# Bench-mounted SCARA assembly robot arm

**Who and why**
- For makers of watches, instruments and small mechanisms, who place and press small parts all day.
- They run the robots themselves and pay for every repair and every idle hour.

**What it does**
- Four axes: two arm joints on upright axes, vertical travel, and a turning tool.
- Payload 3 kg, gripper included.
- Reach at least 370 mm; vertical travel at least 90 mm.
- Speeds: vertical 240 mm/s, first arm joint 215°/s, second 255°/s, tool 360°/s.
- Range each way: 100°, 140° and 180°.
- Repeatability ±0.05 mm at the tool flange.

**Where it works**
- Clean, dry, heated shop; two shifts a day.
- The base plate takes no more than 200 x 400 mm of a flat bench, plugs and hoses apart.
- The cell's roof is 1,100 mm above the bench.
- At the bottom of its travel the tool flange stands at least 250 mm above the bench, over fixtures and feeders.
- Two people lift it into place: 45 kg at most.

**What it connects to**
- Tool flange to ISO 9409-1-50-4-M6.
- Air at 6 bar to the tool, by 4 mm tube.
- Our existing controller cabinet: four drives for brushed d.c. servo motors on a 36 V bus, a 24 V auxiliary supply, 5 V incremental encoder inputs.

**Safety and service**
- When power fails, nothing may sink, even with full payload.
- The customer's fitter repairs it with hand tools.
- Wear parts are changed with the robot still bolted to the bench.

**Business**
- 200 robots a year.
- Middle price. Purchase cost matters, but a cheap robot that stops the line is no bargain.

---

**What the column has to lift**

I start with the vertical axis, because it decides the layout. A quill at the arm's tip needs a screw, a spline and a motor out there, say 2 kg. At 410 mm that adds 2 x 0.41² = 0.34 kg m² to a swinging inertia of about 1.0. The alternative is to raise the whole arm on its column. I budget 18 kg of moving parts, so with the payload the lift carries 21 x 9.81 = 206 N. At 240 mm/s that is 49 W, which a 120 W motor in the base can give. I raise the arm and keep its tip light.

The links are 250 and 160 mm, so the reach is 410 mm. Two equal links of 205 mm would reach as far, but the inertia of the load about the elbow would grow by (205/160)² = 1.64.

With the arm straight, its weight and the payload tilt the column by about 30 N m. The lifting screw stands 92 mm behind the column's axis and adds 206 x 0.092 = 19 N m.

**A round post and one rail**

The carriage slides on a Ø50 post with two ball bushings, whose centres are 89 mm apart: 49/0.089 = 550 N on each. The post is C45, hardened and ground because the balls run on it, and bored to Ø38.1. With the arm raised, the payload bends it by 14,800 x 208/(210,000 x 203,000) = 0.07 mrad, which is 0.03 mm at the tool.

A round post can't take the shoulder's reaction torque. A key in the post would work at a radius of 25 mm, where 0.01 mm of play becomes 0.16 mm at the tool. I put a size 15 profile rail with a preloaded block behind the post instead, 138 mm from the axis. There the peak of 60 N m is only 435 N, and the same play would be 0.03 mm. The rail sits on an aluminium upright. Its screws are tightened only after the carriage has lined it up with the post, so that the two guides don't fight.

The lift is a 16 x 10 ball screw, driven 2:1 by a toothed belt. A 5 mm lead on the motor's own shaft would give the same force and speed, but motor, brake and encoder are 174 mm long and would add that to the column. With the belt they stand beside the screw. Rated force is 0.35 x 2 x 2π/0.01 x 0.85 = 374 N against 206 N. The load turns the motor shaft with 206 x 0.01/2π/2 = 0.16 N m, and a spring-applied brake of 0.6 N m holds it.

**Joints without backlash**

A planetary reducer with 0.05° of backlash would lose 0.36 mm at 410 mm. I use 80:1 strain-wave cup sets, size 25 at the shoulder and 17 at the elbow, each with its motor on top. Rated torques, at 0.7 efficiency, are 0.35 x 80 x 0.7 = 19.6 N m and 0.25 x 80 x 0.7 = 14 N m. With about 1.0 kg m² the shoulder reaches 215°/s (3.75 rad/s) in about 0.2 s at rated torque, before the rotor's own inertia is counted.

The shoulder bracket is a C, with the arm between its bearings. They are 99 mm apart, so 30 N m loads each with about 300 N. The elbow works the same way. The forearm sits in a fork, between an angular contact pair above and a deep groove bearing below, 43.5 mm apart, which turns 7.4 N m into 170 N. Both arms are keyed and clamped on 42CrMo4 shafts.

The tool's gearmotor could sit over the tool. I stand it on the upper arm, 100 mm from the shoulder, and run two belts past the elbow, 2:1 and then 1:1. The price is that the tool turns against the forearm whenever the elbow moves, and the controller has to correct for it.

**How 200 a year are made**

The base is sand cast in iron, and the bracket and upper arm in A356. At this volume a wooden pattern pays and a die doesn't. The outer walls of base and bracket get 1.2° of draft, and seats and joint faces are machined. Housings, rings, pulleys and spindle parts are turned; plates and forearm are milled from 6061. A C45 bar under the forearm's tip holds the spindle's sleeve. Sheet covers are laser cut and bent, in steel on base and column and in aluminium on the arm, where mass counts. Motors, cup sets, bearings, screw, rail, belts and sensors are bought.

**Lines across three moving joints**

Two hoses loop from the rear panel to a junction box behind the shoulder, and follow the lift. One 17 mm conduit arches from there to the upper arm, over the shoulder. The air tube follows outside and enters the hollow spindle by a rotary fitting. The hose loops stand about 250 mm behind the base plate, and the cell must leave that room.

**Building and repairing it**

The post goes into the base, then the lift's drive plate, upright and rail. Bracket, upper arm and carriage are built at the bench and lowered over the post as one column. Screw, lift motor and belt follow, then the shoulder's drive, the forearm, the elbow's drive, the wrist's belts and the covers.

Each joint motor lifts off upwards with its adapter. Their brushes, like the lift motor's, come out through caps on the outside; the tool's small motor has no caps and is changed whole. The inner wrist belt is tensioned through holes in its guard, and the outer one runs in the open. The post's bushings are greased by a nipple. The lift belt is tensioned from above with the rear cover off, but it comes out only through the underside of the base.

**Check against the brief**

- Payload 3 kg: met by calculation at lift (374 against 206 N), shoulder and elbow (300 and 170 N on bearings with static ratings of about 4 kN or more). The outer wrist belt sees 2.24/0.0153 = 146 N at peak torque, which is a lot for a 6 mm belt. The controller therefore limits the drive to the motor's rated current, which gives that peak, and to half of it continuously, which gives 73 N. If its maker allows less than 146 N, belt and pulleys must get wider before release. The belt is to be tested.
- Pressing parts: open. The brief names no force; the buyer must give it, and arm and post be worked out for it.
- Reach and travel: met, 410 against 370 mm and 100 against 90 mm.
- Speeds: met at rated motor speed for lift (242 against 240 mm/s), shoulder (217 against 215°/s), elbow (255 against 255°/s) and tool. The motors are rated at 30 and 24 V, so the 36 V bus leaves a reserve. Against a forearm that turns the same way at full speed, the tool's drive has to make 360 + 255 = 615°/s. A 25:1 gearbox would make 360°/s and leave the tool only 105°/s there. The 14:1 gearbox makes 3,000 x 6/(14 x 2) = 643°/s and leaves 388°/s. The price is torque: a peak of 4 x 14/25 = 2.24 N m instead of 4.
- Ranges: met. The rubber stops touch at 108° and 141°, past the 100° and 140° asked for; the tool has no stop within its 180°. They cushion a slow overrun, not a crash at full speed; the controller's limits must prevent that.
- Repeatability: to be tested. One encoder count at the shoulder is 2π x 410/320,000 = 0.008 mm. The tool's angle also carries the backlash of its planetary gearbox, halved by the first belt.
- Base plate: met, 172 x 356 mm of 200 x 400.
- Flange height: met, 303 mm at the lowest against 250.
- Roof: to be tested. The conduit's arch stands at about 930 mm with the column up, and rises further when the arm swings back. The taller base will lift it too.
- Mass: estimated at 34.7 kg, to be weighed.
- Tool flange: met for pilot (Ø31.5), pin hole (Ø6), threads (four M6 on Ø50) and outside. The disc is Ø95, and a tool that centres on the outside wouldn't fit that, so its lowest 10 mm are turned to the standard's Ø63.
- Air and controller supply: met in kind, with 4 mm tube, four brushed motors, a 24 V brake and sensors, and 5 V encoders. Whether the cabinet's drives give 13, 13, 10 and 1.7 A peak has to be asked of the buyer.
- Clean, dry, heated shop: suits the bare steel post and the open outer belt.
- Two shifts a day: the life of brushes and belts is to be tested.
- Power failure: holding is met, 0.6 against 0.16 N m. How far a moving arm runs on before the brake stops it is to be tested. The brake acts through the lift belt, so a broken belt would let the arm sink: there it is missed. The brake must move to the ball screw's upper end, under a taller cover, where double the torque asks for 1.2 N m. The column passes 92 - 58.5 = 33.5 mm from the screw's axis; a brake that fits there with its cover, and the screw's longer end, have to be worked out. The other axes are upright and have no brake, so they can be pushed by hand.
- Repair on the bench: missed for the lift belt and the lift motor that it holds, and for the ball screw, the post's bushings and the shoulder's bearings, because the column can't come off until the screw's pulley is taken off from below. The robot has to be unbolted, and two 6 mm dowel holes bring it back to its place. The base needs a lidded opening in its wall, through which belt and pulley come off above the bench; how much taller it gets has to be worked out. Two of the lift motor's four brush caps face the upright, with about 12 mm in front of them, so changing those brushes in place is to be tested.
- Hand tools: enough for motors, brushes and belts. The post's bushings and most bearings are pressed in or on and would need a press, so I sell tube, ball screw, shafts, idler and wrist bar with theirs already fitted, as dearer spares. The lower elbow bearing needs a screw puller.
- Volume: the processes suit 200 a year; hours per robot and delivery times have to be worked out.
- Price: not costed; parts and labour must be priced before release.

The model below still lacks two changes, the brake on the ball screw and the opening in the base. Both must be in it before it is released.

design.py (build123d, millimetres) builds the pieces and their assembly, and ends with product, the parts list, where each made piece names the folder of its shop programs. Its other words: bodies: what moves as one, the first standing still; joins: how the copies of a body hold; joints: a tree, each at 0 in the pose drawn; stops: copies that meet at the end of a range; couples: gears, screws, belts and cables; cables: drawn only; order: each copy with the way it comes from, and how far; show: about six seconds of the product at work; stands: false if it is held, hung or bolted down; mounted: what a wall, door or bench holds; yearly: how many are made in a year; spec: the ratings, loads, sizes and flows of such a product; drives: what moves each axis; tools: tool points with their payload; unit: two parts of one bought reducer or screw. Part 1 of 5:

FILE: design.py
"""Four-axis SCARA assembly robot with a lifting column: lift, shoulder, elbow and wrist."""

import functools
import math
from typing import NamedTuple

from build123d import *


UP, DOWN = (0, 0, 1), (0, 0, -1)
PLUS_X, MINUS_X, PLUS_Y, MINUS_Y = (1, 0, 0), (-1, 0, 0), (0, 1, 0), (0, -1, 0)
ON_FLOOR = (Align.CENTER, Align.CENTER, Align.MIN)

# Metric screws (ISO 261, ISO 273 medium, ISO 4762)
PITCH = {3: 0.5, 4: 0.7, 5: 0.8, 6: 1, 8: 1.25, 10: 1.5}
TAP_DRILL = {3: 2.5, 4: 3.3, 5: 4.2, 6: 5, 8: 6.8}
CLEARANCE = {3: 3.4, 4: 4.5, 5: 5.5, 6: 6.6, 8: 9, 10: 11}
HEAD_D = {3: 5.5, 4: 7, 5: 8.5, 6: 10, 8: 13}
COUNTERBORE = {3: 6.2, 4: 8, 5: 10, 6: 11, 8: 14, 10: 17.5}
KEY_SIZE = {3: 2.5, 4: 3, 5: 4, 6: 5, 8: 6}
DRILL_POINT = 140
SLIP, PRESS = 0.04, 0.06  # off a spigot's diameter, and on a pressed one's
CENTRED, PINCH = 0.01, 0.02  # off the spigots that centre a cup set; off the depth of a cap that clamps outer rings
SNUG, TIGHT, BUSH_FIT = 0.015, 0.01, 0.03  # off a pressed bearing's seat (N7), on its shaft (k5), and off a linear bushing's seat
CLINCH, CLINCH_SHANK = {3: (4.2, 6.3, 1.5), 4: (5.4, 7.9, 2)}, 1.4  # self-clinching nuts: hole, diameter, height
SHEET, PANEL, BEND_R = 1.21, 1.9, 2  # covers, plates that are tapped, inside radius


class Holes(NamedTuple):
    """Like holes: their mouths, the way into the metal, and how they are cut."""
    at: list
    way: tuple
    d: float
    depth: float
    blind: bool = False
    tap: float = 0
    pitch: float = 0
    thread: float = 0
    bore: tuple = (0, 0)
    sink: float = 0
    ream: bool = False
    flat: bool = False


class Turned(NamedTuple):
    """A turned piece from z = start up. A step is (diameter, up to z), or (diameter, up to z, diameter there) for a cone."""
    start: float
    outside: list
    inside: list = ()
    edge: float = 0.4
    rounds: tuple = ()


class Teeth(NamedTuple):
    """Grooves for a toothed belt, 3GT or HTD 5M."""
    count: int
    pitch: int

    @property
    def tip_d(self):
        return round(self.count * self.pitch / math.pi - {3: 0.76, 5: 1.14}[self.pitch], 2)

    @property
    def form(self):
        """A groove's depth, the radius of its floor, and the radius with which it opens to the tips."""
        return {3: (1.14, 0.9, 0.3), 5: (2.16, 1.6, 0.5)}[self.pitch]

    @property
    def centres(self):
        """The centres of these two arcs, for the groove on +x; the second stands just proud, so that it runs out of the rim."""
        depth, floor_r, tip_r = self.form
        floor, tip = self.tip_d / 2 - depth + floor_r, self.tip_d / 2 - tip_r + 0.01
        x = (tip ** 2 + floor ** 2 - (floor_r + tip_r) ** 2) / (2 * floor)
        return Vector(floor, 0), Vector(x, math.sqrt(tip ** 2 - x ** 2))


def polar(r, angle, z=0):
    return (r * math.cos(math.radians(angle)), r * math.sin(math.radians(angle)), z)


def circle(d, count, first=0, z=0, centre=(0, 0)):
    return [(centre[0] + x, centre[1] + y, z) for x, y, _ in (polar(d / 2, first + 360 * k / count) for k in range(count))]


def both_sides(points):
    return [(side * x, *rest) for x, *rest in points for side in (1, -1)]


def lifted(points, z):
    return [(p[0], p[1], z) for p in points]


def clear(m, at, way, depth, head=0, sunk=False):
    """Through holes for screws, with a counterbore head deep, or countersunk."""
    return Holes(at, way, CLEARANCE[m], depth, bore=(COUNTERBORE[m], head) if head else (0, 0), sink=round(2.24 * m + 0.1, 1) if sunk else 0)


def tapped(m, at, way, thread, through=False, pitch=0):
    drill_d, pitch = (m - pitch, pitch) if pitch else (TAP_DRILL[m], PITCH[m])
    return Holes(at, way, drill_d, thread if through else round(thread + 3 * pitch, 1), not through, m, pitch, thread)


def clinched(m, at, way, t):
    """Holes for self-clinching nuts, on the side from which the screws come."""
    return Holes(at, way, CLINCH[m][0], t)


def reamed(d, at, way, depth, blind=False):
    return Holes(at, way, d, depth, blind, ream=True)


# ---- Axes. The robot faces -y, at 270 from +x; each turn is from the link before.
UPPER_ARM, FOREARM = 250, 160
FRONT, SHOULDER_TURN, ELBOW_TURN = 270, -55, 72.5
LIFT_DOWN, LIFT_UP = 10, 90  # 100 mm stroke
LIFT_TRIP, LIFT_OVERRUN = 1, 5  # beyond each end of the stroke: first the overtravel sensor, then the buffers
SHOULDER_RANGE, ELBOW_RANGE, WRIST_RANGE = 100, 140, 180  # each way

# ---- Base casting
PLATE_W, PLATE_FRONT, PLATE_REAR, PLATE_T, PLATE_CORNER = 172, -84, 272, 25, 10
NECK_D, NECK_TOP, PLINTH_REAR, RIM_FRONT, RIM_TOP = 115, 72, 267, 70, 88
DRAFT, POCKET_DRAFT, CAST_R = 1.2, 1.6, 3
WELL_W, WELL_FRONT, WELL_REAR, WELL_R = 98, 62, 257, 8  # the well for the lift drive is open below
RECESS_H, RECESS_RIM, BOLT_BOSS = 13, 12, 15  # the underside is hollow
PAD_X, FRONT_PAD_END, REAR_PAD, LEDGE = 33, 90, (141, 224), 50  # pads for the drive plate and the motor plate
POST_D, POST_BORE, POST_FOOT, POST_TOP, CORE_D = 50, 38.1, 22, 362, 44
BENCH_HOLES = clear(10, both_sides([(72.5, -72.5 + 155 * k, PLATE_T) for k in range(3)]), DOWN, PLATE_T, head=11)
BENCH_DOWELS = reamed(6, [(45, PLATE_FRONT + RECESS_RIM / 2, 0), (-45, PLATE_REAR - RECESS_RIM / 2, 0)], UP, 10, blind=True)  # for two pins in the bench
WELL_COVER_Z, WELL_COVER_HOLES = RECESS_H - SHEET, clear(4, both_sides([(53.5, y, 0) for y in (115, 205)]), UP, SHEET)
RECESS_HOLES = tapped(4, lifted(WELL_COVER_HOLES.at, RECESS_H), UP, 8)
POST_SCREW_LEVELS = (44, 64)
POST_SCREW_HOLES = tapped(6, [(0, -NECK_D / 2, z) for z in POST_SCREW_LEVELS], PLUS_Y, (NECK_D - POST_D) / 2 + 0.5, through=True)
POST = Turned(0, [(POST_D, POST_TOP - POST_FOOT)], [(POST_BORE, POST_TOP - POST_FOOT)], edge=1)

# ---- Sleeve
SLEEVE_D, SLEEVE_BORE, SLEEVE_H, FOOT_D, FOOT_T = 133, 123, 176, 124, 8
SLEEVE = Turned(0, [(SLEEVE_D, SLEEVE_H)], [(FOOT_D, FOOT_T), (SLEEVE_BORE, SLEEVE_H)], edge=0.4, rounds=((SLEEVE_D, 0, 3), (SLEEVE_D, SLEEVE_H, 1.5)))
SLOT_ANGLE, SLOT_W, SLOT_FROM, SLOT_TO, SLOT_R = -29, 19, 22, 77, 2.5
GATE_W = 56  # the nut bracket passes through the sleeve's back
FOOT = Turned(0, [(FOOT_D + 0.1, FOOT_T)], [(POST_D + 0.2, FOOT_T)])
FOOT_HOLES = clear(5, circle(84, 4, 45, FOOT_T), DOWN, FOOT_T, sunk=True)
NECK_HOLES = tapped(5, lifted(FOOT_HOLES.at, NECK_TOP), DOWN, 14)

# ---- Rear cover and panel
COVER_W, COVER_FOOT, COVER_TOP, COVER_KINK, COVER_REAR, COVER_SLOPE = 113, 72.5, 251, 196, 267, 10
COVER_FRONT, FLARE_ANGLE, FLARE_TIP = 54, 15, 12
COVER_SEAM = 231  # the left side is butt welded on and dressed flush
COVER_IN = COVER_W / 2 - SHEET
FLARE_SCREW_LEVELS, RIM_SCREW_Y, RIM_SCREW_Z, SLOPE_SCREW_RUNS = (90, 218), 127, 81, (9, 60)
PANEL_Y, PANEL_W, PANEL_FLANGE = 264, 108, 66  # the panel's inner face
SLEEVE_COVER_HOLES = [tapped(3, [polar(SLEEVE_D / 2, a, z - NECK_TOP) for z in FLARE_SCREW_LEVELS], polar(-1, a), 5.2, through=True) for a in (FLARE_ANGLE, 180 - FLARE_ANGLE)]
RIM_HOLES = [tapped(3, [(side * COVER_IN, RIM_SCREW_Y, RIM_SCREW_Z)], (-side, 0, 0), 7, through=True) for side in (1, -1)]
PLINTH_PANEL_HOLES = tapped(4, both_sides([(34, PANEL_Y, RIM_SCREW_Z)]), MINUS_Y, 7.5, through=True)
PANEL_HOSES, PANEL_SOCKETS = ((0, 178), (0, 216)), ((24, 124), (-24, 124))  # x and z
PANEL_AIR, PANEL_EARTH = ((38, 164), (38, 200)), (-38, 164)
SOCKET_D, SOCKET_CUT_OUT, SOCKET_NOSE, SOCKET_FLANGE, SOCKET_FLANGE_T, SOCKET_PITCH = 27.3, 28.2, 28.6, 33.3, 1.6, 27  # MIL-C-26482 shell 18
HOSE_THREADS = (25, 20)  # M25 x 1.5 and M20 x 1.5

# ---- Lift drive
SCREW_Y, SCREW_D, SCREW_LEAD, LIFT_MOTOR_Y = 92, 16, 10, 193.7  # 101.7 apart, for a belt 325-5M
DRIVE_W, DRIVE_FRONT, DRIVE_REAR, DRIVE_T = 92, 65, 163, 12
DRIVE_TOP, TOP_PLATE_Z, TOP_PLATE_T, TOP_PLATE_FRONT = LEDGE + DRIVE_T, 239, 9, 70
THRUST_BEARING, TOP_BEARING, THRUST_SUNK, SCREW_WAY = (12, 28, 8), (8, 22, 7), 9, 24  # two 7001 back to back locate the screw; the 608's outer ring floats
BUFFERS, BUFFER_D, BUFFER_STUD, BELT_TAKE_UP = both_sides([(34, 104)]), 20, 8, 1.5
MOTOR_PCD, MOTOR_PILOT, MOTOR_PLATE_L, PAD_SCREW_X = 32, 20, 57, 40
BLOCK_GAP, BLOCK_LIP = 0.7, 3  # the block stands clear of the drive plate, so that its lip clamps the outer rings of any pair
BLOCK_H = 2 * THRUST_BEARING[2] - THRUST_SUNK - BLOCK_GAP + BLOCK_LIP
BLOCK = Turned(0, [(47, BLOCK_H)], [(THRUST_BEARING[1], BLOCK_H - BLOCK_LIP), (SCREW_WAY, BLOCK_H)])
BLOCK_HOLES = tapped(4, circle(37.5, 4, 45), UP, BLOCK_H, through=True)
LIFT_BELT_Z, LIFT_BELT_W, LIFT_BELT_T, LIFT_FACE = 34, 9, 1.7, 11
LIFT_PINION_TEETH, SCREW_PULLEY_TEETH = Teeth(16, 5), Teeth(32, 5)
LIFT_PINION = Turned(-9, [(28, 0), (LIFT_PINION_TEETH.tip_d, LIFT_FACE), (14, LIFT_FACE + 1)], [(8, LIFT_FACE + 1)])
SCREW_FLANGE_D, SCREW_FLANGE_HOLE, SCREW_FLANGE_T, SCREW_PULLEY_H = 53.5, 10.2, 1.52, 20
SCREW_PULLEY = Turned(0, [(SCREW_PULLEY_TEETH.tip_d, LIFT_FACE), (SCREW_FLANGE_D, LIFT_FACE + 1.5), (17, SCREW_PULLEY_H)], [(10, SCREW_PULLEY_H)])
SCREW_KEY = (3, 3, 12)  # DIN 6885

# ---- Lift guide: a profile rail on an upright takes the shoulder's reaction torque. The upright is drawn lying on its back
UPRIGHT_REAR, UPRIGHT_T, UPRIGHT_W, UPRIGHT_FOOT, UPRIGHT_RELIEF, UPRIGHT_H = 161, 19, 69, 14, 4, TOP_PLATE_Z - DRIVE_TOP
RAIL_W, RAIL_H, RAIL_FROM, RAIL_L, RAIL_END, RAIL_PITCH, RAIL_SEAT = 15, 12.5, 6, 170, 20, 60, UPRIGHT_T - 2  # EGR15U
RUNNER_W, RUNNER_H, RUNNER_L, RUNNER_BODY, RUNNER_FLANGE, RUNNER_PITCH = 52, 24, 40.1, (33.5, 19.5), (23.1, 7), 41  # EGW15SB
GUIDE_PLAY, UPRIGHT_Y, RUNNER_Y = 0.1, UPRIGHT_REAR - UPRIGHT_T / 2, UPRIGHT_REAR - RAIL_SEAT - RUNNER_H
RAIL_HOLES = Holes([(0, RAIL_FROM + RAIL_END + RAIL_PITCH * k, RAIL_H) for k in range(3)], DOWN, CLEARANCE[4], RAIL_H, bore=(7.5, 5.3))
RUNNER_HOLES = clear(4, both_sides([(RUNNER_PITCH / 2, 0, RUNNER_H - RUNNER_FLANGE[1])]), UP, RUNNER_FLANGE[1])
UPRIGHT_RAIL_HOLES = tapped(4, lifted(RAIL_HOLES.at, RAIL_SEAT), DOWN, 11)
UPRIGHT_FOOT_HOLES = clear(6, both_sides([(PAD_SCREW_X, UPRIGHT_FOOT, UPRIGHT_T / 2)]), MINUS_Y, UPRIGHT_FOOT)
UPRIGHT_DOWELS = reamed(6, both_sides([(22, 0, UPRIGHT_T / 2)]), PLUS_Y, 11, blind=True)
UPRIGHT_TOP_HOLES = tapped(5, both_sides([(x, UPRIGHT_H, 11) for x in (8, 22)]), MINUS_Y, 14)
DRIVE_HOLES = clear(6, both_sides([(PAD_SCREW_X, 78, DRIVE_T)]), DOWN, DRIVE_T)
DRIVE_UPRIGHT_HOLES = clear(6, both_sides([(PAD_SCREW_X, UPRIGHT_Y, DRIVE_T)]), DOWN, DRIVE_T)
DRIVE_DOWELS = reamed(6, [(x, UPRIGHT_Y, DRIVE_T) for x, _, _ in UPRIGHT_DOWELS.at], DOWN, DRIVE_T)
DRIVE_BLOCK_HOLES = clear(4, [(x, y + SCREW_Y, DRIVE_T) for x, y, _ in BLOCK_HOLES.at], DOWN, DRIVE_T)
DRIVE_BUFFER_HOLES = tapped(6, lifted(BUFFERS, DRIVE_T), DOWN, DRIVE_T, through=True)
MOTOR_PLATE_SLOTS = both_sides([(PAD_SCREW_X, y) for y in (-18, 18)])  # the belt is tensioned from above
MOTOR_PLATE_HOLES = clear(4, circle(MOTOR_PCD, 4, 45), UP, DRIVE_T)
MOTOR_PLATE_EARTH_HOLE = tapped(4, [(-38, 0, DRIVE_T)], DOWN, DRIVE_T, through=True)
PAD_HOLES = tapped(6, lifted([*DRIVE_HOLES.at, *DRIVE_UPRIGHT_HOLES.at, *[(x, y + LIFT_MOTOR_Y) for x, y in MOTOR_PLATE_SLOTS]], LEDGE), DOWN, 16)
TOP_PLATE_HOLES = clear(5, [(x, UPRIGHT_REAR - z, TOP_PLATE_T) for x, _, z in UPRIGHT_TOP_HOLES.at], DOWN, TOP_PLATE_T, head=5)
TOP_BUFFER_HOLES = tapped(6, lifted(BUFFERS, TOP_PLATE_T), DOWN, TOP_PLATE_T, through=True)

# ---- Carriage
BRACKET_Z, BRACKET_T, BRACKET_H, BRACKET_W, BRACKET_NECK, BRACKET_FRONT, BRACKET_REAR = 102, 12, 27, 94, 52, 70, 140  # nut bracket
NUT_D, NUT_FLANGE, NUT_FLATS, NUT_FLANGE_T, NUT_L, NUT_PCD = 28, 48, 40, 10, 47, 38  # DIN 69051 form B, 16 x 10
NUT_WAY = 28.6  # the nut finds its own centre before it is screwed down
POST_BUSH, UPPER_BUSH_SUNK = (POST_D, 62, 70), 7  # KH5070
LOWEST, HIGHEST, RUNNER_Z = -LIFT_DOWN - LIFT_OVERRUN, LIFT_UP + LIFT_OVERRUN, BRACKET_Z + BRACKET_H / 2
LOWER_BUFFER_H, UPPER_BUFFER_H = BRACKET_Z + LOWEST - DRIVE_TOP, TOP_PLATE_Z - BRACKET_Z - BRACKET_H - HIGHEST
LIFT_SENSOR_X, SENSOR_GAP = 29.5, 0.5  # lower overtravel, home and upper overtravel sense the bracket's back
LIFT_SENSOR_LEVELS = (BRACKET_Z - LIFT_DOWN - LIFT_TRIP, BRACKET_Z + 2, BRACKET_Z + BRACKET_H + LIFT_UP + LIFT_TRIP)
UPRIGHT_SENSOR_HOLES = tapped(5, [(LIFT_SENSOR_X, z - DRIVE_TOP, 0) for z in LIFT_SENSOR_LEVELS], UP, UPRIGHT_T, through=True, pitch=0.5)
UPRIGHT_ACCESS_HOLES = Holes([(x, RUNNER_Z - DRIVE_TOP, UPRIGHT_T) for x, _, _ in RUNNER_HOLES.at], DOWN, 8, UPRIGHT_T)
SKIRT_D, SKIRT_T, SKIRT_FOOT, SKIRT_TOP = 117, 1.52, 104, 284
SKIRT_SEAT, SKIRT_SCREW_Z, SKIRT_SCREW_ANGLES = SKIRT_D - 2 * SKIRT_T - 0.1, 108, (180, 270, 360)
TUBE_D, TUBE_SPIGOT, TUBE_SUNK, TUBE_L, POST_WAY = 76.2, 75, 3, 166, 53
TUBE = Turned(0, [(TUBE_SPIGOT - SLIP, 4), (TUBE_D, TUBE_L - 4), (TUBE_SPIGOT - SLIP, TUBE_L)], [(POST_BUSH[1] - BUSH_FIT, POST_BUSH[2]), (57, TUBE_L - POST_BUSH[2] - UPPER_BUSH_SUNK), (POST_BUSH[1] - BUSH_FIT, TUBE_L)])
PIN_L, TUBE_PIN_D, TUBE_PIN_PCD = 12, 3, 68.5  # two spring pins at each end carry the shoulder's reaction torque
TUBE_PIN_HOLES = [Holes(circle(TUBE_PIN_PCD, 2, 0, z), way, TUBE_PIN_D, PIN_L / 2 + 0.5, blind=True) for z, way in ((0, UP), (TUBE_L, DOWN))]
RING_Z, RING_HUB, RING_H, COLUMN_PCD, TIE_FIRST, NIPPLE_ANGLE = 274, 10, 22, 90, 67.5, 30
HEAD_OD, HEAD_BORE, HEAD_H, HEAD_SPIGOT = 110, 70, 56, 76
RING = Turned(0, [(SKIRT_SEAT, RING_HUB), (SKIRT_D, RING_H), (HEAD_BORE - SLIP, RING_H + 3)], [(TUBE_SPIGOT, TUBE_SUNK), (POST_WAY, RING_H + 3)])
BRACKET_TIE_HOLES = clear(6, circle(COLUMN_PCD, 4, TIE_FIRST), UP, BRACKET_T)._replace(bore=(18, 7))
TIE_ROD_L = 190
BRACKET_NUT_HOLES = tapped(5, circle(NUT_PCD, 4, 45, BRACKET_H, (0, SCREW_Y)), DOWN, 12)
TOP_NUT_HOLES = Holes(lifted(BRACKET_NUT_HOLES.at, TOP_PLATE_T), DOWN, 10, TOP_PLATE_T)  # the heads of the nut's screws rise into them
BRACKET_RUNNER_HOLES = tapped(4, [(x, RUNNER_Y, BRACKET_H / 2) for x, _, _ in RUNNER_HOLES.at], MINUS_Y, 11)
BRACKET_PIN_HOLES = TUBE_PIN_HOLES[1]._replace(at=lifted(TUBE_PIN_HOLES[1].at, BRACKET_T - TUBE_SUNK))
RING_PIN_HOLES = TUBE_PIN_HOLES[0]._replace(at=lifted(TUBE_PIN_HOLES[0].at, TUBE_SUNK))
BRACKET_SKIRT_HOLES = [tapped(3, [polar(SKIRT_SEAT / 2, a, SKIRT_SCREW_Z - BRACKET_Z)], polar(-1, a), 8) for a in SKIRT_SCREW_ANGLES]
RING_TIE_HOLES = tapped(6, BRACKET_TIE_HOLES.at, UP, RING_H, through=True)
RING_HEAD_HOLES = tapped(6, circle(COLUMN_PCD, 4), UP, RING_H, through=True)
RING_COLUMN_HOLES = clear(6, circle(COLUMN_PCD, 4, 45), UP, RING_H)
NIPPLE_HOLE = tapped(6, [polar(SKIRT_D / 2, NIPPLE_ANGLE, 16)], polar(-1, NIPPLE_ANGLE), 8)._replace(depth=33, blind=False)
RING_PLUG_ANGLE, CAP_PLUG_ANGLE = 10, -50  # plugged grease ways: the post's relief, and the lower shoulder bearing's feed
RING_PLUG_HOLE = tapped(4, [polar(SKIRT_D / 2, RING_PLUG_ANGLE, 15)], polar(-1, RING_PLUG_ANGLE), 6)._replace(depth=32.2, blind=False)
HEAD_Z = RING_Z + RING_H
HEAD = Turned(0, [(HEAD_OD, HEAD_H), (HEAD_SPIGOT - SLIP, HEAD_H + 3)], [(HEAD_BORE, HEAD_H + 3)], edge=0.6)
WINDOW_W, WINDOW_SILL, WINDOW_H, WINDOW_R = 28, 13, 30, 4.2
HEAD_WINDOW_HOLES = clear(6, lifted(RING_HEAD_HOLES.at, 0), UP, WINDOW_SILL)
HEAD_ACCESS_HOLES = Holes(lifted(RING_HEAD_HOLES.at, HEAD_H), DOWN, 11, HEAD_H - WINDOW_SILL - WINDOW_H)
HEAD_COLUMN_HOLES = clear(6, RING_COLUMN_HOLES.at, UP, HEAD_H)

# ---- Shoulder bracket: a barrel under the arm, a back, and a bowl over it
YOKE_Z = HEAD_Z + HEAD_H
BARREL_D, BARREL_H, BOWL_D, BOWL_FOOT, YOKE_H, BOWL_R = 105, 42, 106, 109, 146, 11
BACK_W, BACK_FRONT, BACK_Y = 72, 39, 58
MOUTH_Y, MOUTH_TOP = 41, 108  # the back is milled where the arm's root swings
LAND_ANGLE, LAND_FOOT = 18, 48  # the back's front corners are cast as lands, which the arm's bumpers meet flat
SHOULDER_UPPER, SHOULDER_LOWER = (35, 62, 14), (25, 47, 12)  # angular contact 7007 and 7005, back to back
YOKE_ROOF, LOWER_SEAT, UPPER_SEAT, LOWER_WAY, UPPER_WAY = 28, 32, 130, 42, 56
CAP = Turned(0, [(67, 9)], [(SHOULDER_LOWER[1], 2), (LOWER_WAY, 4), (32, 9)])
CAP_HOLES = tapped(4, circle(58, 4), UP, 9, through=True)
CAP_PLUG_HOLE = tapped(4, [polar(CAP.outside[0][0] / 2, CAP_PLUG_ANGLE, 5)], polar(-1, CAP_PLUG_ANGLE), 6)._replace(depth=18, blind=False)
YOKE_CAP_HOLES = clear(4, lifted(CAP_HOLES.at, YOKE_ROOF), UP, BARREL_H - YOKE_ROOF, head=2)
YOKE_COLUMN_HOLES = tapped(6, RING_COLUMN_HOLES.at, UP, 14)
YOKE_BOX_HOLES = tapped(4, both_sides([(26, BACK_Y, z) for z in (68, 130)]), MINUS_Y, 10)
YOKE_BOARD_HOLES = tapped(3, [(0, BACK_Y, z) for z in (84, 126)], MINUS_Y, 8)
YOKE_SENSOR_HOLE = tapped(5, [(0, BACK_Y, 60)], MINUS_Y, BACK_Y - MOUTH_Y, through=True, pitch=0.5)
YOKE_EARTH_HOLE = tapped(4, [(-12, BACK_Y, 60)], MINUS_Y, 10)

# ---- Junction box
BOX_TOP, BOX_REAR, BOX_KINK, BOX_FOOT, BOX_T = 505, 160, 410, 356, 1.52
BOX_SEAM = 148  # the left side is butt welded on and dressed flush
BOX_FLANGE, BOX_FLANGE_FOOT, BOX_FLANGE_TOP, BOX_LIP = 17, 408, 494, 14
LID_T, LID_SPLIT, LID_SCREW_X, LID_SCREW_YS = 3.04, 84, 27.5, (67, 78, 90, 150)
BOX_HOSE_LEVELS = tuple(YOKE_Z + p[2] for p in reversed(YOKE_BOARD_HOLES.at))
RISER_Y, RISER_D, RISER_WALL, RISER_L, LEAD_HOLE, LEAD_HOLE_D = 112, 22.225, 2, 185, (8, 71), 16
BOARD_W, BOARD_H, BOARD_T, BOARD_GAP = 36, 54, 1.6, 8
BOARD_HOLE_PITCH = YOKE_BOARD_HOLES.at[1][2] - YOKE_BOARD_HOLES.at[0][2]
BOARD_PLUGS = {"J1": (0, 12), "J2": (-11, -11), "J3": (0, -11), "J4": (11, -11)}

# ---- Upper arm
ARM_Z, ARM_H, ARM_W, ARM_ROOT, ARM_CORNER = 404, 55, 56, -28, 4
LOWER_TINE, UPPER_TINE, ELBOW_BOSS, TINE_LEAD = 8, 37, 67, 0.7  # the fork is left as cast, so its lower tine stands 2 clear of the forearm
FORK_NOSE = [(170, ARM_W / 2), (205, 12.5), (208, 0)]
PAD_FROM, PAD_TO, PAD_H = 128, 205, 8
ARM_FLOOR, WRIST_MOTOR_X, ARM_POCKET_W, ARM_POCKET_TAPER, ARM_POCKET_END = 8, 100.4, 44, 158, (192, 10)
SHOULDER_KEY, ELBOW_KEY, SLIT = (8, 7, 32), (6, 6, 16), 2  # DIN 6885
ELBOW_UPPER, ELBOW_LOWER = (30, 47, 9), (20, 42, 8)  # two 7906 back to back, and a 16004
ELBOW_UPPER_SEAT, ELBOW_LOWER_SEAT, ELBOW_UPPER_WAY, ELBOW_LOWER_WAY = 40, 1.5, 44, 38
ELBOW_SHIM = (41, 46.8, 0.3)  # under the 7906 pair, picked to the pair's measured width, so that the housing clamps the outer rings
ELBOW_SHIM_SEAT = ELBOW_UPPER_SEAT - ELBOW_SHIM[2]
ARM_CLAMP_HOLES = clear(8, [(-18.5, ARM_W / 2, z) for z in (11.5, 45.5)], MINUS_Y, (ARM_W - SLIT) / 2, head=8.5)
ARM_CLAMP_THREADS = tapped(8, [(x, -y, z) for x, y, z in ARM_CLAMP_HOLES.at], PLUS_Y, (ARM_W - SLIT) / 2, through=True)
BUMPER_D, BUMPER_T, BUMPER_SUNK, BUMPER_HOLE = 10, 14, 10, 11  # they meet just past the ranges and give 3.5 before any metal meets
ARM_BUMPER_HOLES = [Holes([(43, side * ARM_W / 2, 28)], (0, -side, 0), BUMPER_HOLE, BUMPER_SUNK, flat=True) for side in (1, -1)]
VANE_R, VANE_FROM, VANE_TO, VANE_Z, VANE_H = 39.5, ARM_ROOT + ARM_CORNER, 14, 3, 20  # covers the shoulder's home sensor from one edge to the stop
VANE_HOLES = clear(3, both_sides([(6, -VANE_R, 15.5)]), PLUS_Y, VANE_R - ARM_W / 2, head=5.5)
ARM_VANE_HOLES = tapped(3, [(x, -ARM_W / 2, VANE_Z + z) for x, _, z in VANE_HOLES.at], PLUS_Y, 8)
HOOD_FRONT, HOOD_AXIS, HOOD_H, HOOD_TOP_T, HOOD_TOP_REAR = 220, 100, 88, 8, 110
HOOD_IN = ARM_W / 2 - SHEET
HOOD_LOW_SCREWS, HOOD_HIGH_SCREWS, HOOD_LOW_Z, HOOD_HIGH_Z = (142.5, 197), (124, 214.5), 4, 83.5
ARM_HOOD_HOLES = [tapped(3, [(x, side * HOOD_IN, ARM_H + HOOD_LOW_Z) for x in HOOD_LOW_SCREWS], (0, -side, 0), 6.5) for side in (1, -1)]
HOOD_TOP_HOLES = [tapped(3, [(x, side * HOOD_IN, HOOD_HIGH_Z - HOOD_H + HOOD_TOP_T) for x in HOOD_HIGH_SCREWS], (0, -side, 0), 6.5) for side in (1, -1)]
CONDUIT_X, CONDUIT_D, ARM_RISER_D, ARM_RISER_WALL, ARM_RISER_L, ARM_RISER_SLIT = 166, 17, 19.05, 0.89, 130, (1.6, 11)
ARM_RISER = Turned(0, [(ARM_RISER_D, ARM_RISER_L)], [(ARM_RISER_D - 2 * ARM_RISER_WALL, ARM_RISER_L)], edge=0.3)  # the conduit runs down inside it, and the clamp shuts its slit foot on the conduit
CONDUIT_HOLE = tapped(20, [(CONDUIT_X, 0, HOOD_TOP_T)], DOWN, HOOD_TOP_T, through=True, pitch=1.5)
HOOD_TOP_GAPS, HOOD_TOP_NOTCHES, NOTCH_W = (26, 35.5), (138, 199), 14
NAME_PLATE, NAME_PLATE_AT = (96, 30, 0.76, 2.5), (108.5, 28)
GUARD_T, GUARD_STEP, GUARD_REAR, GUARD_KNEE, GUARD_NOSE, GUARD_POST = PANEL, 29, 51, 167, 200, 35
ARM_GUARD_HOLES = tapped(4, [(68, 14, 0), (68, -14, 0), (184, 0, 0)], UP, 8)
ARM_CABLE_HOLE = Holes([(150, 0, 0)], UP, 10, ARM_FLOOR)
ARM_EARTH_HOLE = tapped(4, [(135, 10, 0)], UP, ARM_FLOOR, through=True)
ARM_FLAT_SENSOR_HOLES = tapped(3, [(x, 0, 0) for x in (215, 223)], UP, LOWER_TINE, through=True)
GEARHEAD_TURN = 25  # a key passes beside the inner belt to each screw
ARM_MOTOR_SLOTS = circle(MOTOR_PCD, 4, 45 + GEARHEAD_TURN, centre=(WRIST_MOTOR_X, 0))


class Stack(NamedTuple):
    """A joint's drive from its seat up: housing, spacer ring, adapter and motor, round a strain-wave cup set."""
    body_d: float
    flange_d: float
    flange_t: float
    height: float
    flat_at: float
    flat_top: float
    feet: tuple  # circle, count, first angle
    bearing: tuple
    bearing_top: float  # above the seat
    seal: tuple
    bore: float
    spline_d: float
    spline_t: float
    cup_d: float
    cup_l: float
    boss_d: float
    pilot_d: float
    cup_screws: tuple  # size, circle, count
    ring_bore: float
    ring_screws: tuple  # size, circle, first angle
    plug_angle: float
    adapter_h: float
    adapter_rim: float
    adapter_top: float
    adapter_screws: tuple  # size, circle, count, first angle, grip
    bell_h: float
    case_h: float
    motor_turn: float


# Cup sets of size 25 and 17, 80:1
SHOULDER = Stack(92, 104, 10, 75, 41, 51, (96, 4, 45), SHOULDER_UPPER, UPPER_SEAT + SHOULDER_UPPER[2] - YOKE_H, (45, 62, 8), 67, 85, 14, 62, 50, 40, 20, (6, 30, 8), 64, (4, 75, 15), 0, 14, 5, 73, (4, 80, 6, 30, 4), 15.5, 52, 0)
ELBOW = Stack(68, 68, 4, 78, 25, 32, (58, 3, 60), ELBOW_UPPER, ELBOW_UPPER_SEAT + 2 * ELBOW_UPPER[2] - ARM_H, (32, 42, 7), 46, 60, 10, 43, 33, 27.2, 10, (5, 19, 6), 44, (3, 54, 40), 55, 17.5, 8, 58, (3, 61, 4, 80, 9), 12, 25, 0)
RATIO, SPACER_RING_H, PILOT_H, BOSS_T, SPLINE_SCREWS, GENERATOR_HUB = 80, 15, 2, 5, 12, 12
NIP, FLOAT = 0.2, 0.1  # a housing ends short of its spacer ring, so that the spline is clamped, and the shoulder's short of the bearing under it, so that its feet are
PIN_D = 4  # a spring pin takes each housing's torque
MOTOR_D, MOTOR_SHAFT, MOTOR_SHAFT_L, BRUSH_H, BRUSH_CAP_Z, BRAKE_H = 53.5, 8, 36, 37.5, 18, 30
MOTOR_JOURNAL, MOTOR_KEY, MOTOR_KEY_Z, BRAKE_KEY, END_WASHER = 10, (2, 2, 12), -28, (2, 2, 6), (3.2, 12, 1.5)  # a screw draws each keyed hub against its shaft's shoulder
ENCODER_D, ENCODER_H, ENCODER_WALL, ENCODER_PCD, ENCODER_SHAFT, LEAD_DROP, LEAD_GROMMET = 50, 39, 1, 40, 6, 8, 7.5
CODE_DISC_Z, CODE_HUB_D, BRAKE_DISC_Z, BRAKE_DISC_D, DISC_SCREW_Z = 7, 12, 2, 34, 3
SHOULDER_SEAT, ELBOW_SEAT = YOKE_Z + YOKE_H, ARM_Z + ARM_H
YOKE_STACK_HOLES = tapped(4, circle(*SHOULDER.feet, YOKE_H), DOWN, 12)
ARM_STACK_HOLES = tapped(4, circle(*ELBOW.feet, ARM_H, (UPPER_ARM, 0)), DOWN, 10)
YOKE_PIN_HOLE = Holes([(SHOULDER.feet[0] / 2, 0, YOKE_H)], DOWN, PIN_D, PIN_L / 2 + 0.5, blind=True)
ARM_PIN_HOLE = YOKE_PIN_HOLE._replace(at=[(UPPER_ARM + ELBOW.feet[0] / 2, 0, ARM_H)])

# Joint shafts, from the face that bears on the upper bearing. The shoulder's step stands clear of the arm, so that its nut sets the preload
SHOULDER_SHAFT_Z, ELBOW_SHAFT_Z = SHOULDER_SEAT + SHOULDER.bearing_top, ELBOW_SEAT + ELBOW.bearing_top
SHOULDER_SHAFT = Turned(-121, [(20, -113), (18.4, -111), (25, -36.5), (34.5, -16), (34.5, -15, 35 + TIGHT), (35 + TIGHT, 0), (41, 4), (SHOULDER.seal[0], 27), (SHOULDER.pilot_d - CENTRED, 30)])
ELBOW_THREAD, FLAG_D, FLAG_STEP, FLAG_FOOT, FLAG_TOP = (25, 1.5, -28, -19.5), 31, 1.5, 17, 42  # half of the elbow shaft's head is milled back, as the flag for its home sensor
ELBOW_SHAFT = Turned(-98.5, [(12, -70), (14.8, -62), (20, ELBOW_THREAD[2]), (ELBOW_THREAD[0], ELBOW_THREAD[3]), (22.8, -17), (ELBOW_UPPER[0] + TIGHT, 0), (34, 1.5), (ELBOW.seal[0], 10), (ELBOW.seal[0], 12, FLAG_D), (FLAG_D, FLAG_TOP), (ELBOW.pilot_d - CENTRED, 45)])
ELBOW_SENSOR_HOLE = tapped(5, [(-ELBOW.flat_at, 0, 24)], PLUS_X, 7.3, through=True, pitch=0.5)
SHOULDER_KEY_Z, ELBOW_KEY_Z = -64, -38
SHOULDER_NUT = Turned(0, [(32, 7.7)], [(20, 7.7)])
ELBOW_NUT = Turned(0, [(38, 8.5), (35, 9)], [(ELBOW_THREAD[0], 9)])  # closes the 7906 pair to its ground preload
ELBOW_SHAFT_HOLE = tapped(5, [(0, 0, ELBOW_SHAFT.start)], UP, 12)
SHOULDER_SPACER = Turned(0, [(31, 8)], [(25.1, 8)], edge=0.3)

# ---- Forearm and wrist
FOREARM_Z, FOREARM_H, FOREARM_W, FOREARM_TAIL, FOREARM_TIP = 414, 20, 30, -40, 100
FOREARM_HUB_W, FOREARM_HUB_END, FOREARM_CLAMP_X = 38, (5, 10), -18
FOREARM_CLAMP_HOLE = clear(5, [(FOREARM_CLAMP_X, -FOREARM_HUB_W / 2, FOREARM_H / 2)], PLUS_Y, (FOREARM_HUB_W - SLIT) / 2, head=5)
FOREARM_CLAMP_THREAD = tapped(5, [(FOREARM_CLAMP_X, SLIT / 2, FOREARM_H / 2)], PLUS_Y, 12)
FOREARM_BAR_HOLES = clear(4, [(83, y, FOREARM_H) for y in (9.5, -9.5)], DOWN, FOREARM_H, head=3)
FOREARM_BUMPER_HOLES = [Holes([(42, side * FOREARM_W / 2, FOREARM_H / 2)], (0, -side, 0), BUMPER_HOLE, BUMPER_SUNK, flat=True) for side in (1, -1)]
FOREARM_DOWELS = reamed(4, [(x, 0, FOREARM_H) for x in (71, 95)], DOWN, FOREARM_H)
BAR_T, BAR_W, BAR_FROM, BLOCK_W, BLOCK_FROM, BLOCK_TO, BLOCK_NOSE = 19, 28, 65, 43, 146, 184, 22
BAR_CORNER = 8  # the bar's rear corners clear the lower tine and the guard at the elbow's stops
BAR_HOLES = tapped(4, lifted(FOREARM_BAR_HOLES.at, BAR_T), DOWN, BAR_T, through=True)
BAR_DOWELS = reamed(4, lifted(FOREARM_DOWELS.at, BAR_T), DOWN, BAR_T)
TENSIONER_X, TENSIONER_Y, TENSIONER_T, TENSIONER_W, TENSIONER_TAKE_UP, ROLLER_D = 121, 13.5, 10, 14, 2.5, 10
BAR_TENSIONER_HOLE = tapped(4, [(TENSIONER_X, 0, BAR_T)], DOWN, BAR_T, through=True)
TENSIONER_HOLE = tapped(4, [(0, TENSIONER_Y, 0)], UP, TENSIONER_T, through=True)
ROLLER_POST = Turned(-18.5, [(7, 0), (3.1, 1.5), (4, 7)], edge=0.3)
ROLLER_POST_HOLE, ROLLER_POST_FLATS, ROLLER_POST_GRIP = tapped(3, [(0, 0, ROLLER_POST.start)], UP, 10), 6, 4
ROLLER_POST_SEAT = Holes(ROLLER_POST_HOLE.at, UP, 3.02, 4.1, flat=True)  # for the plain shank of a cam follower CF3
WRIST_BEARING, QUILL_D, QUILL_FOOT, QUILL_TOP = (15, 28, 7), 34, -39, 21  # 6902
QUILL = Turned(QUILL_FOOT, [(QUILL_D - 0.2, -BAR_T - 1), (QUILL_D - 0.2, -BAR_T, QUILL_D + PRESS), (QUILL_D + PRESS, 0), (38, QUILL_TOP)], [(WRIST_BEARING[1] - SNUG, QUILL_FOOT + 7), (25, QUILL_TOP - 7), (WRIST_BEARING[1] - SNUG, QUILL_TOP)])
SPINDLE_Z = FOREARM_Z + QUILL_FOOT - 3
SPINDLE_D, SPINDLE_KEY, SPINDLE_KEY_Z = WRIST_BEARING[0], (4, 4, 25), -14.5  # one key clocks pulley and tool disc
SPINDLE = Turned(-38, [(12, -31), (10.6, -29), (SPINDLE_D - SLIP, 0), (19, 3), (SPINDLE_D, 62), (10.6, 64), (12, 70)], edge=0.3)
SPINDLE_HOLES = [tapped(8, [(0, 0, SPINDLE.start)], UP, 7, pitch=1)._replace(depth=68), tapped(5, [(0, 0, 70)], DOWN, 7)._replace(depth=40, blind=False)]  # air ports M8 x 1 and M5
SPINDLE_NUT, SPINDLE_NUT_FLATS = Turned(0, [(19, 0.6), (20, 7)], [(12, 7)], edge=0.3), 18
SPINDLE_NUT_HOLE = tapped(3, [(0, 10, 3.5)], MINUS_Y, 4.3, through=True)  # the nut sets the bearings' play, and this screw locks it
DISC_Z, DISC_ROOF, DISC_H, TOOL_PILOT, TOOL_PCD, TOOL_FITTING_H = 313.5, 28.5, 39.5, 31.5, 50, 12  # the underside is a tool flange ISO 9409-1-50-4-M6
DISC = Turned(0, [(63, 10), (95, 34), (95, 38, 89), (33, DISC_H)], [(TOOL_PILOT, DISC_ROOF), (SPINDLE_D, DISC_H)])
TOOL_HOLES, TOOL_DOWEL = tapped(6, circle(TOOL_PCD, 4, 45), UP, 12), reamed(6, [(TOOL_PCD / 2, 0, 0)], UP, 9, blind=True)
WRIST_BELT_W, WRIST_BELT_T, WRIST_FACE, OUTER_BELT_Z, INNER_BELT_Z = 6, 1.2, 6.3, 359.7, 387.2
WRIST_TEETH, IDLER_TEETH, WRIST_PINION_TEETH = Teeth(32, 3), Teeth(48, 3), Teeth(24, 3)
WRIST_FLANGE_D, PINION_FLANGE_D, FLANGE_H, FLANGE_RELIEF, IDLER_SPIGOT, PINION_SPIGOT = 33, 25, 3, 0.7, 24, 16  # each belt has a flange under it on both pulleys
WRIST_PULLEY_H, WRIST_COLLAR_H = SPINDLE_Z - OUTER_BELT_Z, OUTER_BELT_Z - DISC_Z - DISC_H
WRIST_PULLEY = Turned(0, [(WRIST_TEETH.tip_d, WRIST_FACE), (WRIST_FLANGE_D, WRIST_PULLEY_H)], [(SPINDLE_D, WRIST_PULLEY_H)], edge=0.3)
WRIST_PULLEY_HOLE = tapped(3, [(-WRIST_FLANGE_D / 2, 0, WRIST_PULLEY_H - 3)], PLUS_X, 9.2, through=True)
WRIST_COLLAR = Turned(0, [(WRIST_FLANGE_D, WRIST_COLLAR_H - FLANGE_RELIEF), (27, WRIST_COLLAR_H)], [(SPINDLE_D, WRIST_COLLAR_H)], edge=0.3)  # goes on after the belt
WRIST_COLLAR_HOLE = tapped(3, [(0, WRIST_FLANGE_D / 2, 3)], MINUS_Y, 9.2, through=True)
IDLER_BEARING, IDLER_RISE = (12, 21, 5), INNER_BELT_Z - OUTER_BELT_Z  # 6801
IDLER_H = IDLER_RISE + WRIST_FACE
IDLER = Turned(-FLANGE_H, [(IDLER_SPIGOT + PRESS, 0), (WRIST_TEETH.tip_d, WRIST_FACE), (WRIST_FLANGE_D, WRIST_FACE + 1.5), (29, IDLER_RISE - 1.5), (48, IDLER_RISE), (IDLER_TEETH.tip_d, IDLER_H)], [(IDLER_BEARING[1] - SNUG, IDLER_H - 1.5), (18, IDLER_H)], edge=0.3)
IDLER_FLANGE = Turned(-FLANGE_H, [(WRIST_FLANGE_D, -FLANGE_RELIEF), (27, 0)], [(IDLER_SPIGOT, 0)], edge=0)
IDLER_DOG_HOLE = reamed(2.98, [(17.5, 0, IDLER_H)], DOWN, WRIST_FACE + 1.5)  # a press fit for a pin 3 m6
IDLER_SPACER = Turned(0, [(14.8, 19)], [(12.1, 19)], edge=0.2)
WRIST_PINION = Turned(-FLANGE_H, [(PINION_SPIGOT + PRESS, 0), (WRIST_PINION_TEETH.tip_d, WRIST_FACE), (PINION_FLANGE_D, WRIST_FACE + 1.5), (18, 15.3)], [(MOTOR_SHAFT, 15.3)], edge=0.3)
WRIST_PINION_HOLE = tapped(3, [(9, 0, 11.8)], MINUS_X, 5.3, through=True)
PINION_FLANGE = Turned(-FLANGE_H, [(PINION_FLANGE_D, -FLANGE_RELIEF), (19.5, 0)], [(PINION_SPIGOT, 0)], edge=0)
GEARHEAD_D, GEARHEAD_H, GEARHEAD_RATIO, WRIST_MOTOR_D, WRIST_MOTOR_H, WRIST_ENCODER_H = 40, 50, 14, 42, 76, 56


# ======== Features

def outline(points):
    """A face through the points (x, y), or (x, y, radius) for a round corner."""
    edges, ends = [], []
    for before, here, after in zip([points[-1], *points], points, [*points[1:], points[0]]):
        p = Vector(here[:2])
        if len(here) < 3 or not here[2]:
            ends.append((p, p))
            continue
        a, b = ((Vector(q[:2]) - p).normalized() for q in (before, after))
        half = math.radians(a.get_angle(b)) / 2
        run = here[2] / math.tan(half)
        ends.append((p + a * run, p + b * run))
        edges.append(Edge.make_three_point_arc(p + a * run, p + (a + b).normalized() * here[2] * (1 / math.sin(half) - 1), p + b * run))
    edges += [Edge.make_line(a[1], b[0]) for a, b in zip(ends, [*ends[1:], ends[0]]) if (a[1] - b[0]).length > 1e-6]
    face = Face(Wire(edges)).clean()
    return face if face.normal_at().Z > 0 else -face


def slab(x0, x1, y0, y1, r=0):
    return outline([(x0, y0, r), (x1, y0, r), (x1, y1, r), (x0, y1, r)])


def mirrored_in_y(half):
    """A symmetric outline from its half on +y."""
    return outline([*half, *[(p[0], -p[1], *p[2:]) for p in reversed(half) if p[1]]])


def mirrored_in_x(half):
    return outline([*half, *[(-p[0], *p[1:]) for p in reversed(half) if p[0]]])


def drafted(low, high, half):
    """A section with draft to both sides of a parting x = 0: from low to high in y where it ends, at x = +-half."""
    more = half * math.tan(math.radians(DRAFT))
    return mirrored_in_x([(0, low - more), (half, low), (half, high), (0, high + more)])


def folded(path, t, r=BEND_R):
    """The section of a sheet whose middle runs along the path, with bends of inside radius r."""
    p = [Vector(q) for q in path]
    ways = [(b - a).normalized() for a, b in zip(p, p[1:])]
    sides = []
    for side in (1, -1):
        row = []
        for here, a, b in zip(p, [ways[0], *ways], [*ways, ways[-1]]):
            q = here + Vector(-(a + b).Y, (a + b).X) * (side * t / 2 / (1 + a.dot(b)))
            turn = a.cross(b).Z
            row.append((q.X, q.Y, 0 if abs(turn) < 1e-9 else r if turn * side > 0 else r + t))
        sides.append(row)
    return outline(sides[0] + sides[1][::-1])


def section(shape):
    """Half the section of a turned piece in (radius, z), with its edges broken."""
    def trace(steps):
        points, z = [], shape.start
        for d, to, *cone in steps:
            points += [p for p in ((d / 2, z), ((cone[0] if cone else d) / 2, to)) if p not in points[-1:]]
            z = to
        return points

    outer = trace(shape.outside)
    inner = trace(shape.inside or [(0, shape.outside[-1][1])])
    loop, radii, points = outer + inner[::-1], {(d / 2, z): r for d, z, r in shape.rounds}, []
    for k, here in enumerate(loop):
        a, b = (Vector(loop[(k + step) % len(loop)]) - Vector(here) for step in (-1, 1))
        along, sign, row = (a if abs(a.X) < 1e-9 else b), *((1, outer) if k < len(outer) else (-1, inner))
        seen = all(sign * (here[0] - r) >= 0 for r, z in row if (z - here[1]) * along.Y < 0)
        size = min(shape.edge, 0.5 * a.length, 0.5 * b.length)
        if here in radii:
            points.append((*here, radii[here]))
        elif here[0] and seen and size >= 0.2 and b.cross(a).Z > 0 and abs(a.dot(b)) < 1e-9:
            points += [tuple(Vector(here) + v.normalized() * size)[:2] for v in (a, b)]
        else:
            points.append(here)
    return outline(points)


def turn(shape, mode=Mode.ADD):
    revolve(Plane.XZ * section(shape), Axis.Z, mode=mode)


def raise_face(face, z0, z1, mode=Mode.ADD, plane=Plane.XY):
    """Extrudes a face that is drawn on the plane from z0 to z1 along the plane's normal."""
    extrude(plane.offset(z0) * face, z1 - z0, dir=plane.z_dir, mode=mode)


def rod(d, z0, z1, at=(0, 0), mode=Mode.ADD, plane=Plane.XY):
    with Locations(plane.location * Pos(at[0], at[1], z0)):
        Cylinder(d / 2, z1 - z0, align=ON_FLOOR, mode=mode)


def bore(d, z0, z1, at=(0, 0), plane=Plane.XY):
    rod(d, z0, z1, at, Mode.SUBTRACT, plane)


def seat(d, z0, z1, at=(0, 0), lead=0.4):
    """A bore from its mouth at z0 to its shoulder at z1, with a lead-in."""
    way = math.copysign(lead, z1 - z0)
    face = outline([(0, z0), (d / 2 + lead, z0), (d / 2, z0 + way), (d / 2, z1), (0, z1)])
    revolve(Pos(at[0], at[1]) * (Plane.XZ * face), Axis((at[0], at[1], 0), UP), mode=Mode.SUBTRACT)


def drill(*groups):
    """Cuts groups of holes. Threads stand at their major diameter."""
    for h in groups:
        r, wall = h.d / 2, []
        if h.ream and h.blind:
            r, wall = r - 0.1, [(r, 0), (r, h.depth - 1), (r - 0.1, h.depth - 1)]
        elif h.bore[0]:
            wall = [(h.bore[0] / 2, 0), (h.bore[0] / 2, h.bore[1]), (r, h.bore[1])]
        elif h.sink:
            wall = [(h.sink / 2, 0), (r, h.sink / 2 - r)]
        elif h.tap:
            wall = [(h.tap / 2, 0), (h.tap / 2, h.thread), (r, h.thread)]
        wall = [p for p in wall or [(r, 0)] if p != (r, h.depth)]
        end = [(h.tap / 2 if h.tap and h.thread == h.depth else r, h.depth), (0, h.depth + h.blind * r / math.tan(math.radians(DRILL_POINT / 2)))]
        cutter = Solid.revolve(Plane.XZ * outline([(0, 0), *[p for p in wall if p != end[0]], *end]), 360, Axis.Z)
        with Locations([Plane(p, z_dir=h.way) for p in h.at]):
            add(cutter, mode=Mode.SUBTRACT)


def groove_outline(teeth):
    """The groove on +x: a round floor between two round tips."""
    (floor, tip), (_, floor_r, tip_r) = teeth.centres, teeth.form
    flank, crest = floor + (tip - floor).normalized() * floor_r, tip + tip.normalized() * tip_r
    upper = [flank, tip + (flank + crest - tip * 2).normalized() * tip_r, crest]
    lower, outside = [Vector(p.X, -p.Y) for p in upper], Vector(teeth.tip_d / 2 + 1, 0)
    arcs = [upper, lower, [flank, floor - Vector(floor_r, 0), lower[0]]]
    return Face(Wire([*[Edge.make_three_point_arc(*arc) for arc in arcs], Edge.make_line(crest, outside), Edge.make_line(outside, lower[2])]))


def cut_teeth(teeth, z0):
    groove = extrude(Pos(0, 0, z0) * groove_outline(teeth), LIFT_FACE if teeth.pitch == 5 else WRIST_FACE, dir=UP, mode=Mode.PRIVATE)
    with PolarLocations(0, teeth.count):
        add(groove, mode=Mode.SUBTRACT)


def hub_keyway(key, shaft_d):
    """How far from the axis a hub's keyway reaches (DIN 6885)."""
    return shaft_d / 2 + {2: 1, 3: 1.4, 4: 1.8, 6: 2.8, 8: 3.3}[key[0]]


def key_floor(key, shaft_d):
    return shaft_d / 2 - {2: 1.2, 3: 1.8, 4: 2.5, 6: 3.5, 8: 4}[key[0]]


def cut_keyway(key, shaft_d, z0, z1):
    raise_face(slab(0, hub_keyway(key, shaft_d), -key[0] / 2, key[0] / 2), z0, z1, Mode.SUBTRACT)


def key_outline(key, z):
    """A round-ended key about height z, drawn on the YZ plane."""
    return slab(-key[0] / 2, key[0] / 2, z - key[2] / 2, z + key[2] / 2, key[0] / 2)


def cut_keyseat(key, shaft_d, z):
    raise_face(key_outline(key, z), key_floor(key, shaft_d), shaft_d, Mode.SUBTRACT, Plane.YZ)

def radial(angle):
    """An upright plane through the axis that faces outward at this angle; its y is up."""
    return Plane((0, 0, 0), x_dir=polar(1, angle + 90), z_dir=polar(1, angle))


ALONG_Y = Plane((0, 0, 0), x_dir=PLUS_X, z_dir=MINUS_Y)  # x across, y up; heights along it are -y


def turned_piece(shape, *holes):
    with BuildPart() as piece:
        turn(shape)
        drill(*holes)
    return piece.part


def plate_piece(face, t, holes=()):
    with BuildPart() as piece:
        raise_face(face, 0, t)
        for d, x, y in holes:
            bore(d, 0, t, (x, y))
    return piece.part


# ======== Base

def plate_outline():
    w, c = PLATE_W / 2, PLATE_CORNER
    return mirrored_in_x([(w - c, PLATE_FRONT, 6), (w, PLATE_FRONT + c, 6), (w, PLATE_REAR - c, 6), (w - c, PLATE_REAR, 6)])


def plinth_outline():
    r = NECK_D / 2
    return mirrored_in_x([(r, -r, r), (r, PLINTH_REAR, 4)])


def well_outline(pads):
    w, r = WELL_W / 2, 4
    if not pads:
        return slab(-w, w, WELL_FRONT, WELL_REAR, WELL_R)
    w, (rear, end) = w - 1.2, REAR_PAD
    return mirrored_in_x([(PAD_X, WELL_FRONT + 1.2, 6), (PAD_X, FRONT_PAD_END, r), (w, FRONT_PAD_END, 6), (w, rear, 6), (PAD_X, rear, r), (PAD_X, end, r), (w, end, 6), (w, WELL_REAR - 1.2, 6)])


def recess_outline():
    """The hollow under the plate; it leaves a rim, and a boss at each bench bolt."""
    (x, front, _), (_, middle, _), (_, rear, _) = BENCH_HOLES.at[::2]
    w, boss = PLATE_W / 2 - RECESS_RIM, x - BOLT_BOSS
    side = [(front + BOLT_BOSS, middle - BOLT_BOSS), (middle + BOLT_BOSS, rear - BOLT_BOSS)]
    bays = [p for y0, y1 in side for p in ((boss, y0, 6), (w, y0, 6), (w, y1, 6), (boss, y1, 6))]
    return mirrored_in_x([(boss, PLATE_FRONT + RECESS_RIM, 6), *bays, (boss, PLATE_REAR - RECESS_RIM, 6)])


def base_casting(stock=0):
    """The base as it leaves the sand, with this much stock on the faces that are machined. The mould parts at the hollow's roof."""
    slope = math.tan(math.radians(DRAFT))
    with BuildPart() as casting:
        extrude(Pos(0, 0, RECESS_H) * plate_outline(), PLATE_T - RECESS_H, taper=DRAFT)
        extrude(Pos(0, 0, RECESS_H) * -plate_outline(), RECESS_H + stock, taper=DRAFT)
        extrude(Pos(0, 0, PLATE_T) * plinth_outline(), RIM_TOP + stock - PLATE_T, taper=DRAFT)
        fillet(casting.faces().filter_by(Plane.XY).filter_by_position(Axis.Z, PLATE_T, PLATE_T)[0].inner_wires()[0].edges(), CAST_R)
        step = NECK_TOP + stock
        raise_face(outline([(PLATE_FRONT, step), (RIM_FRONT - stock, step, stock), (RIM_FRONT - stock + 30 * slope * bool(stock), step + 30), (PLATE_FRONT, step + 30)]), -PLATE_W, PLATE_W, Mode.SUBTRACT, Plane.YZ)
        extrude(Pos(0, 0, RIM_TOP + 3) * -well_outline(False), RIM_TOP + 1 - LEDGE, taper=POCKET_DRAFT, mode=Mode.SUBTRACT)
        extrude(Pos(0, 0, LEDGE + 2) * -well_outline(True), LEDGE + 5, taper=POCKET_DRAFT, mode=Mode.SUBTRACT)
        recess = extrude(Pos(0, 0, -3) * recess_outline(), RECESS_H + 3, taper=POCKET_DRAFT, mode=Mode.PRIVATE).solid()
        add(recess.fillet(CAST_R, recess.edges().group_by(Axis.Z)[-1]), mode=Mode.SUBTRACT)
        with Locations((0, 0, -3)):
            Cone(CORE_D / 2 - 2.5, CORE_D / 2, NECK_TOP + 6, align=ON_FLOOR, mode=Mode.SUBTRACT)
    return casting.part


def pad_seats():
    """What is milled from the pads, for the drive plate and the motor plate."""
    return slab(-DRIVE_W / 2 - 0.5, DRIVE_W / 2 + 0.5, DRIVE_FRONT - 0.5, REAR_PAD[1] + 8, 6.5)


def rim_outline():
    """The rim, milled to take the cover and the panel."""
    return slab(-COVER_IN, COVER_IN, RIM_FRONT, PANEL_Y)


def make_base():
    with BuildPart() as base:
        add(base_casting())
        raise_face(slab(-PLATE_W, PLATE_W, PLATE_FRONT, PLATE_REAR) - rim_outline(), NECK_TOP, RIM_TOP, Mode.SUBTRACT)
        raise_face(pad_seats(), LEDGE, LEDGE + 3, Mode.SUBTRACT)
        seat(POST_D, NECK_TOP, POST_FOOT)
        drill(BENCH_HOLES, BENCH_DOWELS, RECESS_HOLES, NECK_HOLES, PAD_HOLES, POST_SCREW_HOLES, PLINTH_PANEL_HOLES, *RIM_HOLES)
    return base.part


def well_cover_outline():
    """Shuts the well from below; it is wider between the bosses."""
    w, (x, front, _), (_, rear, _) = WELL_W / 2 + 3, *WELL_COVER_HOLES.at[::2]
    return mirrored_in_x([(w, WELL_FRONT - 3, 4), (w, front - 10, 4), (x + 7, front - 10, 4), (x + 7, rear + 10, 4), (w, rear + 10, 4), (w, WELL_REAR - 1, 4)])


def make_well_cover():
    return plate_piece(well_cover_outline(), SHEET, [(CLEARANCE[4], x, y) for x, y, _ in WELL_COVER_HOLES.at])


def make_post():
    return turned_piece(POST)


def slot_outline():
    return slab(-SLOT_W / 2, SLOT_W / 2, SLOT_FROM, SLOT_TO, SLOT_R)


def gate_outline():
    return slab(-GATE_W / 2, GATE_W / 2, FOOT_T + 1, SLEEVE_H + 10, 5)


def make_sleeve():
    with BuildPart() as sleeve:
        turn(SLEEVE)
        raise_face(slot_outline(), 0, SLEEVE_D, Mode.SUBTRACT, radial(SLOT_ANGLE))
        raise_face(gate_outline(), 0, SLEEVE_D, Mode.SUBTRACT, radial(90))
        drill(*SLEEVE_COVER_HOLES)
    return sleeve.part


def make_sleeve_foot():
    return turned_piece(FOOT, FOOT_HOLES)


def cover_hoop():
    """The middle of the cover's sheet from its seam, across the top and down the right side, in x and z."""
    x, z = (COVER_W - SHEET) / 2, COVER_TOP - SHEET / 2
    return [(-x, COVER_SEAM), (-x, z), (x, z), (x, COVER_FOOT)]


def cover_flare():
    """The middle of a side's front flange, which lies on the sleeve, in x and y."""
    x, r = (COVER_W - SHEET) / 2, (SLEEVE_D + SHEET) / 2
    tip = Vector(polar(r, FLARE_ANGLE)) + Vector(polar(FLARE_TIP, FLARE_ANGLE - 90))
    return [(x, COVER_FRONT), (x, (r - x * math.cos(math.radians(FLARE_ANGLE))) / math.sin(math.radians(FLARE_ANGLE))), (tip.X, tip.Y)]


def on_slope(run, under=0):
    """A place on the cover's sloping top, in y and z: so far behind the kink and under the outer face."""
    c, s = math.cos(math.radians(COVER_SLOPE)), math.sin(math.radians(COVER_SLOPE))
    return (COVER_KINK + run * c - under * s, COVER_TOP - run * s - under * c)


SLOPE_L = (COVER_REAR - COVER_KINK) / math.cos(math.radians(COVER_SLOPE))
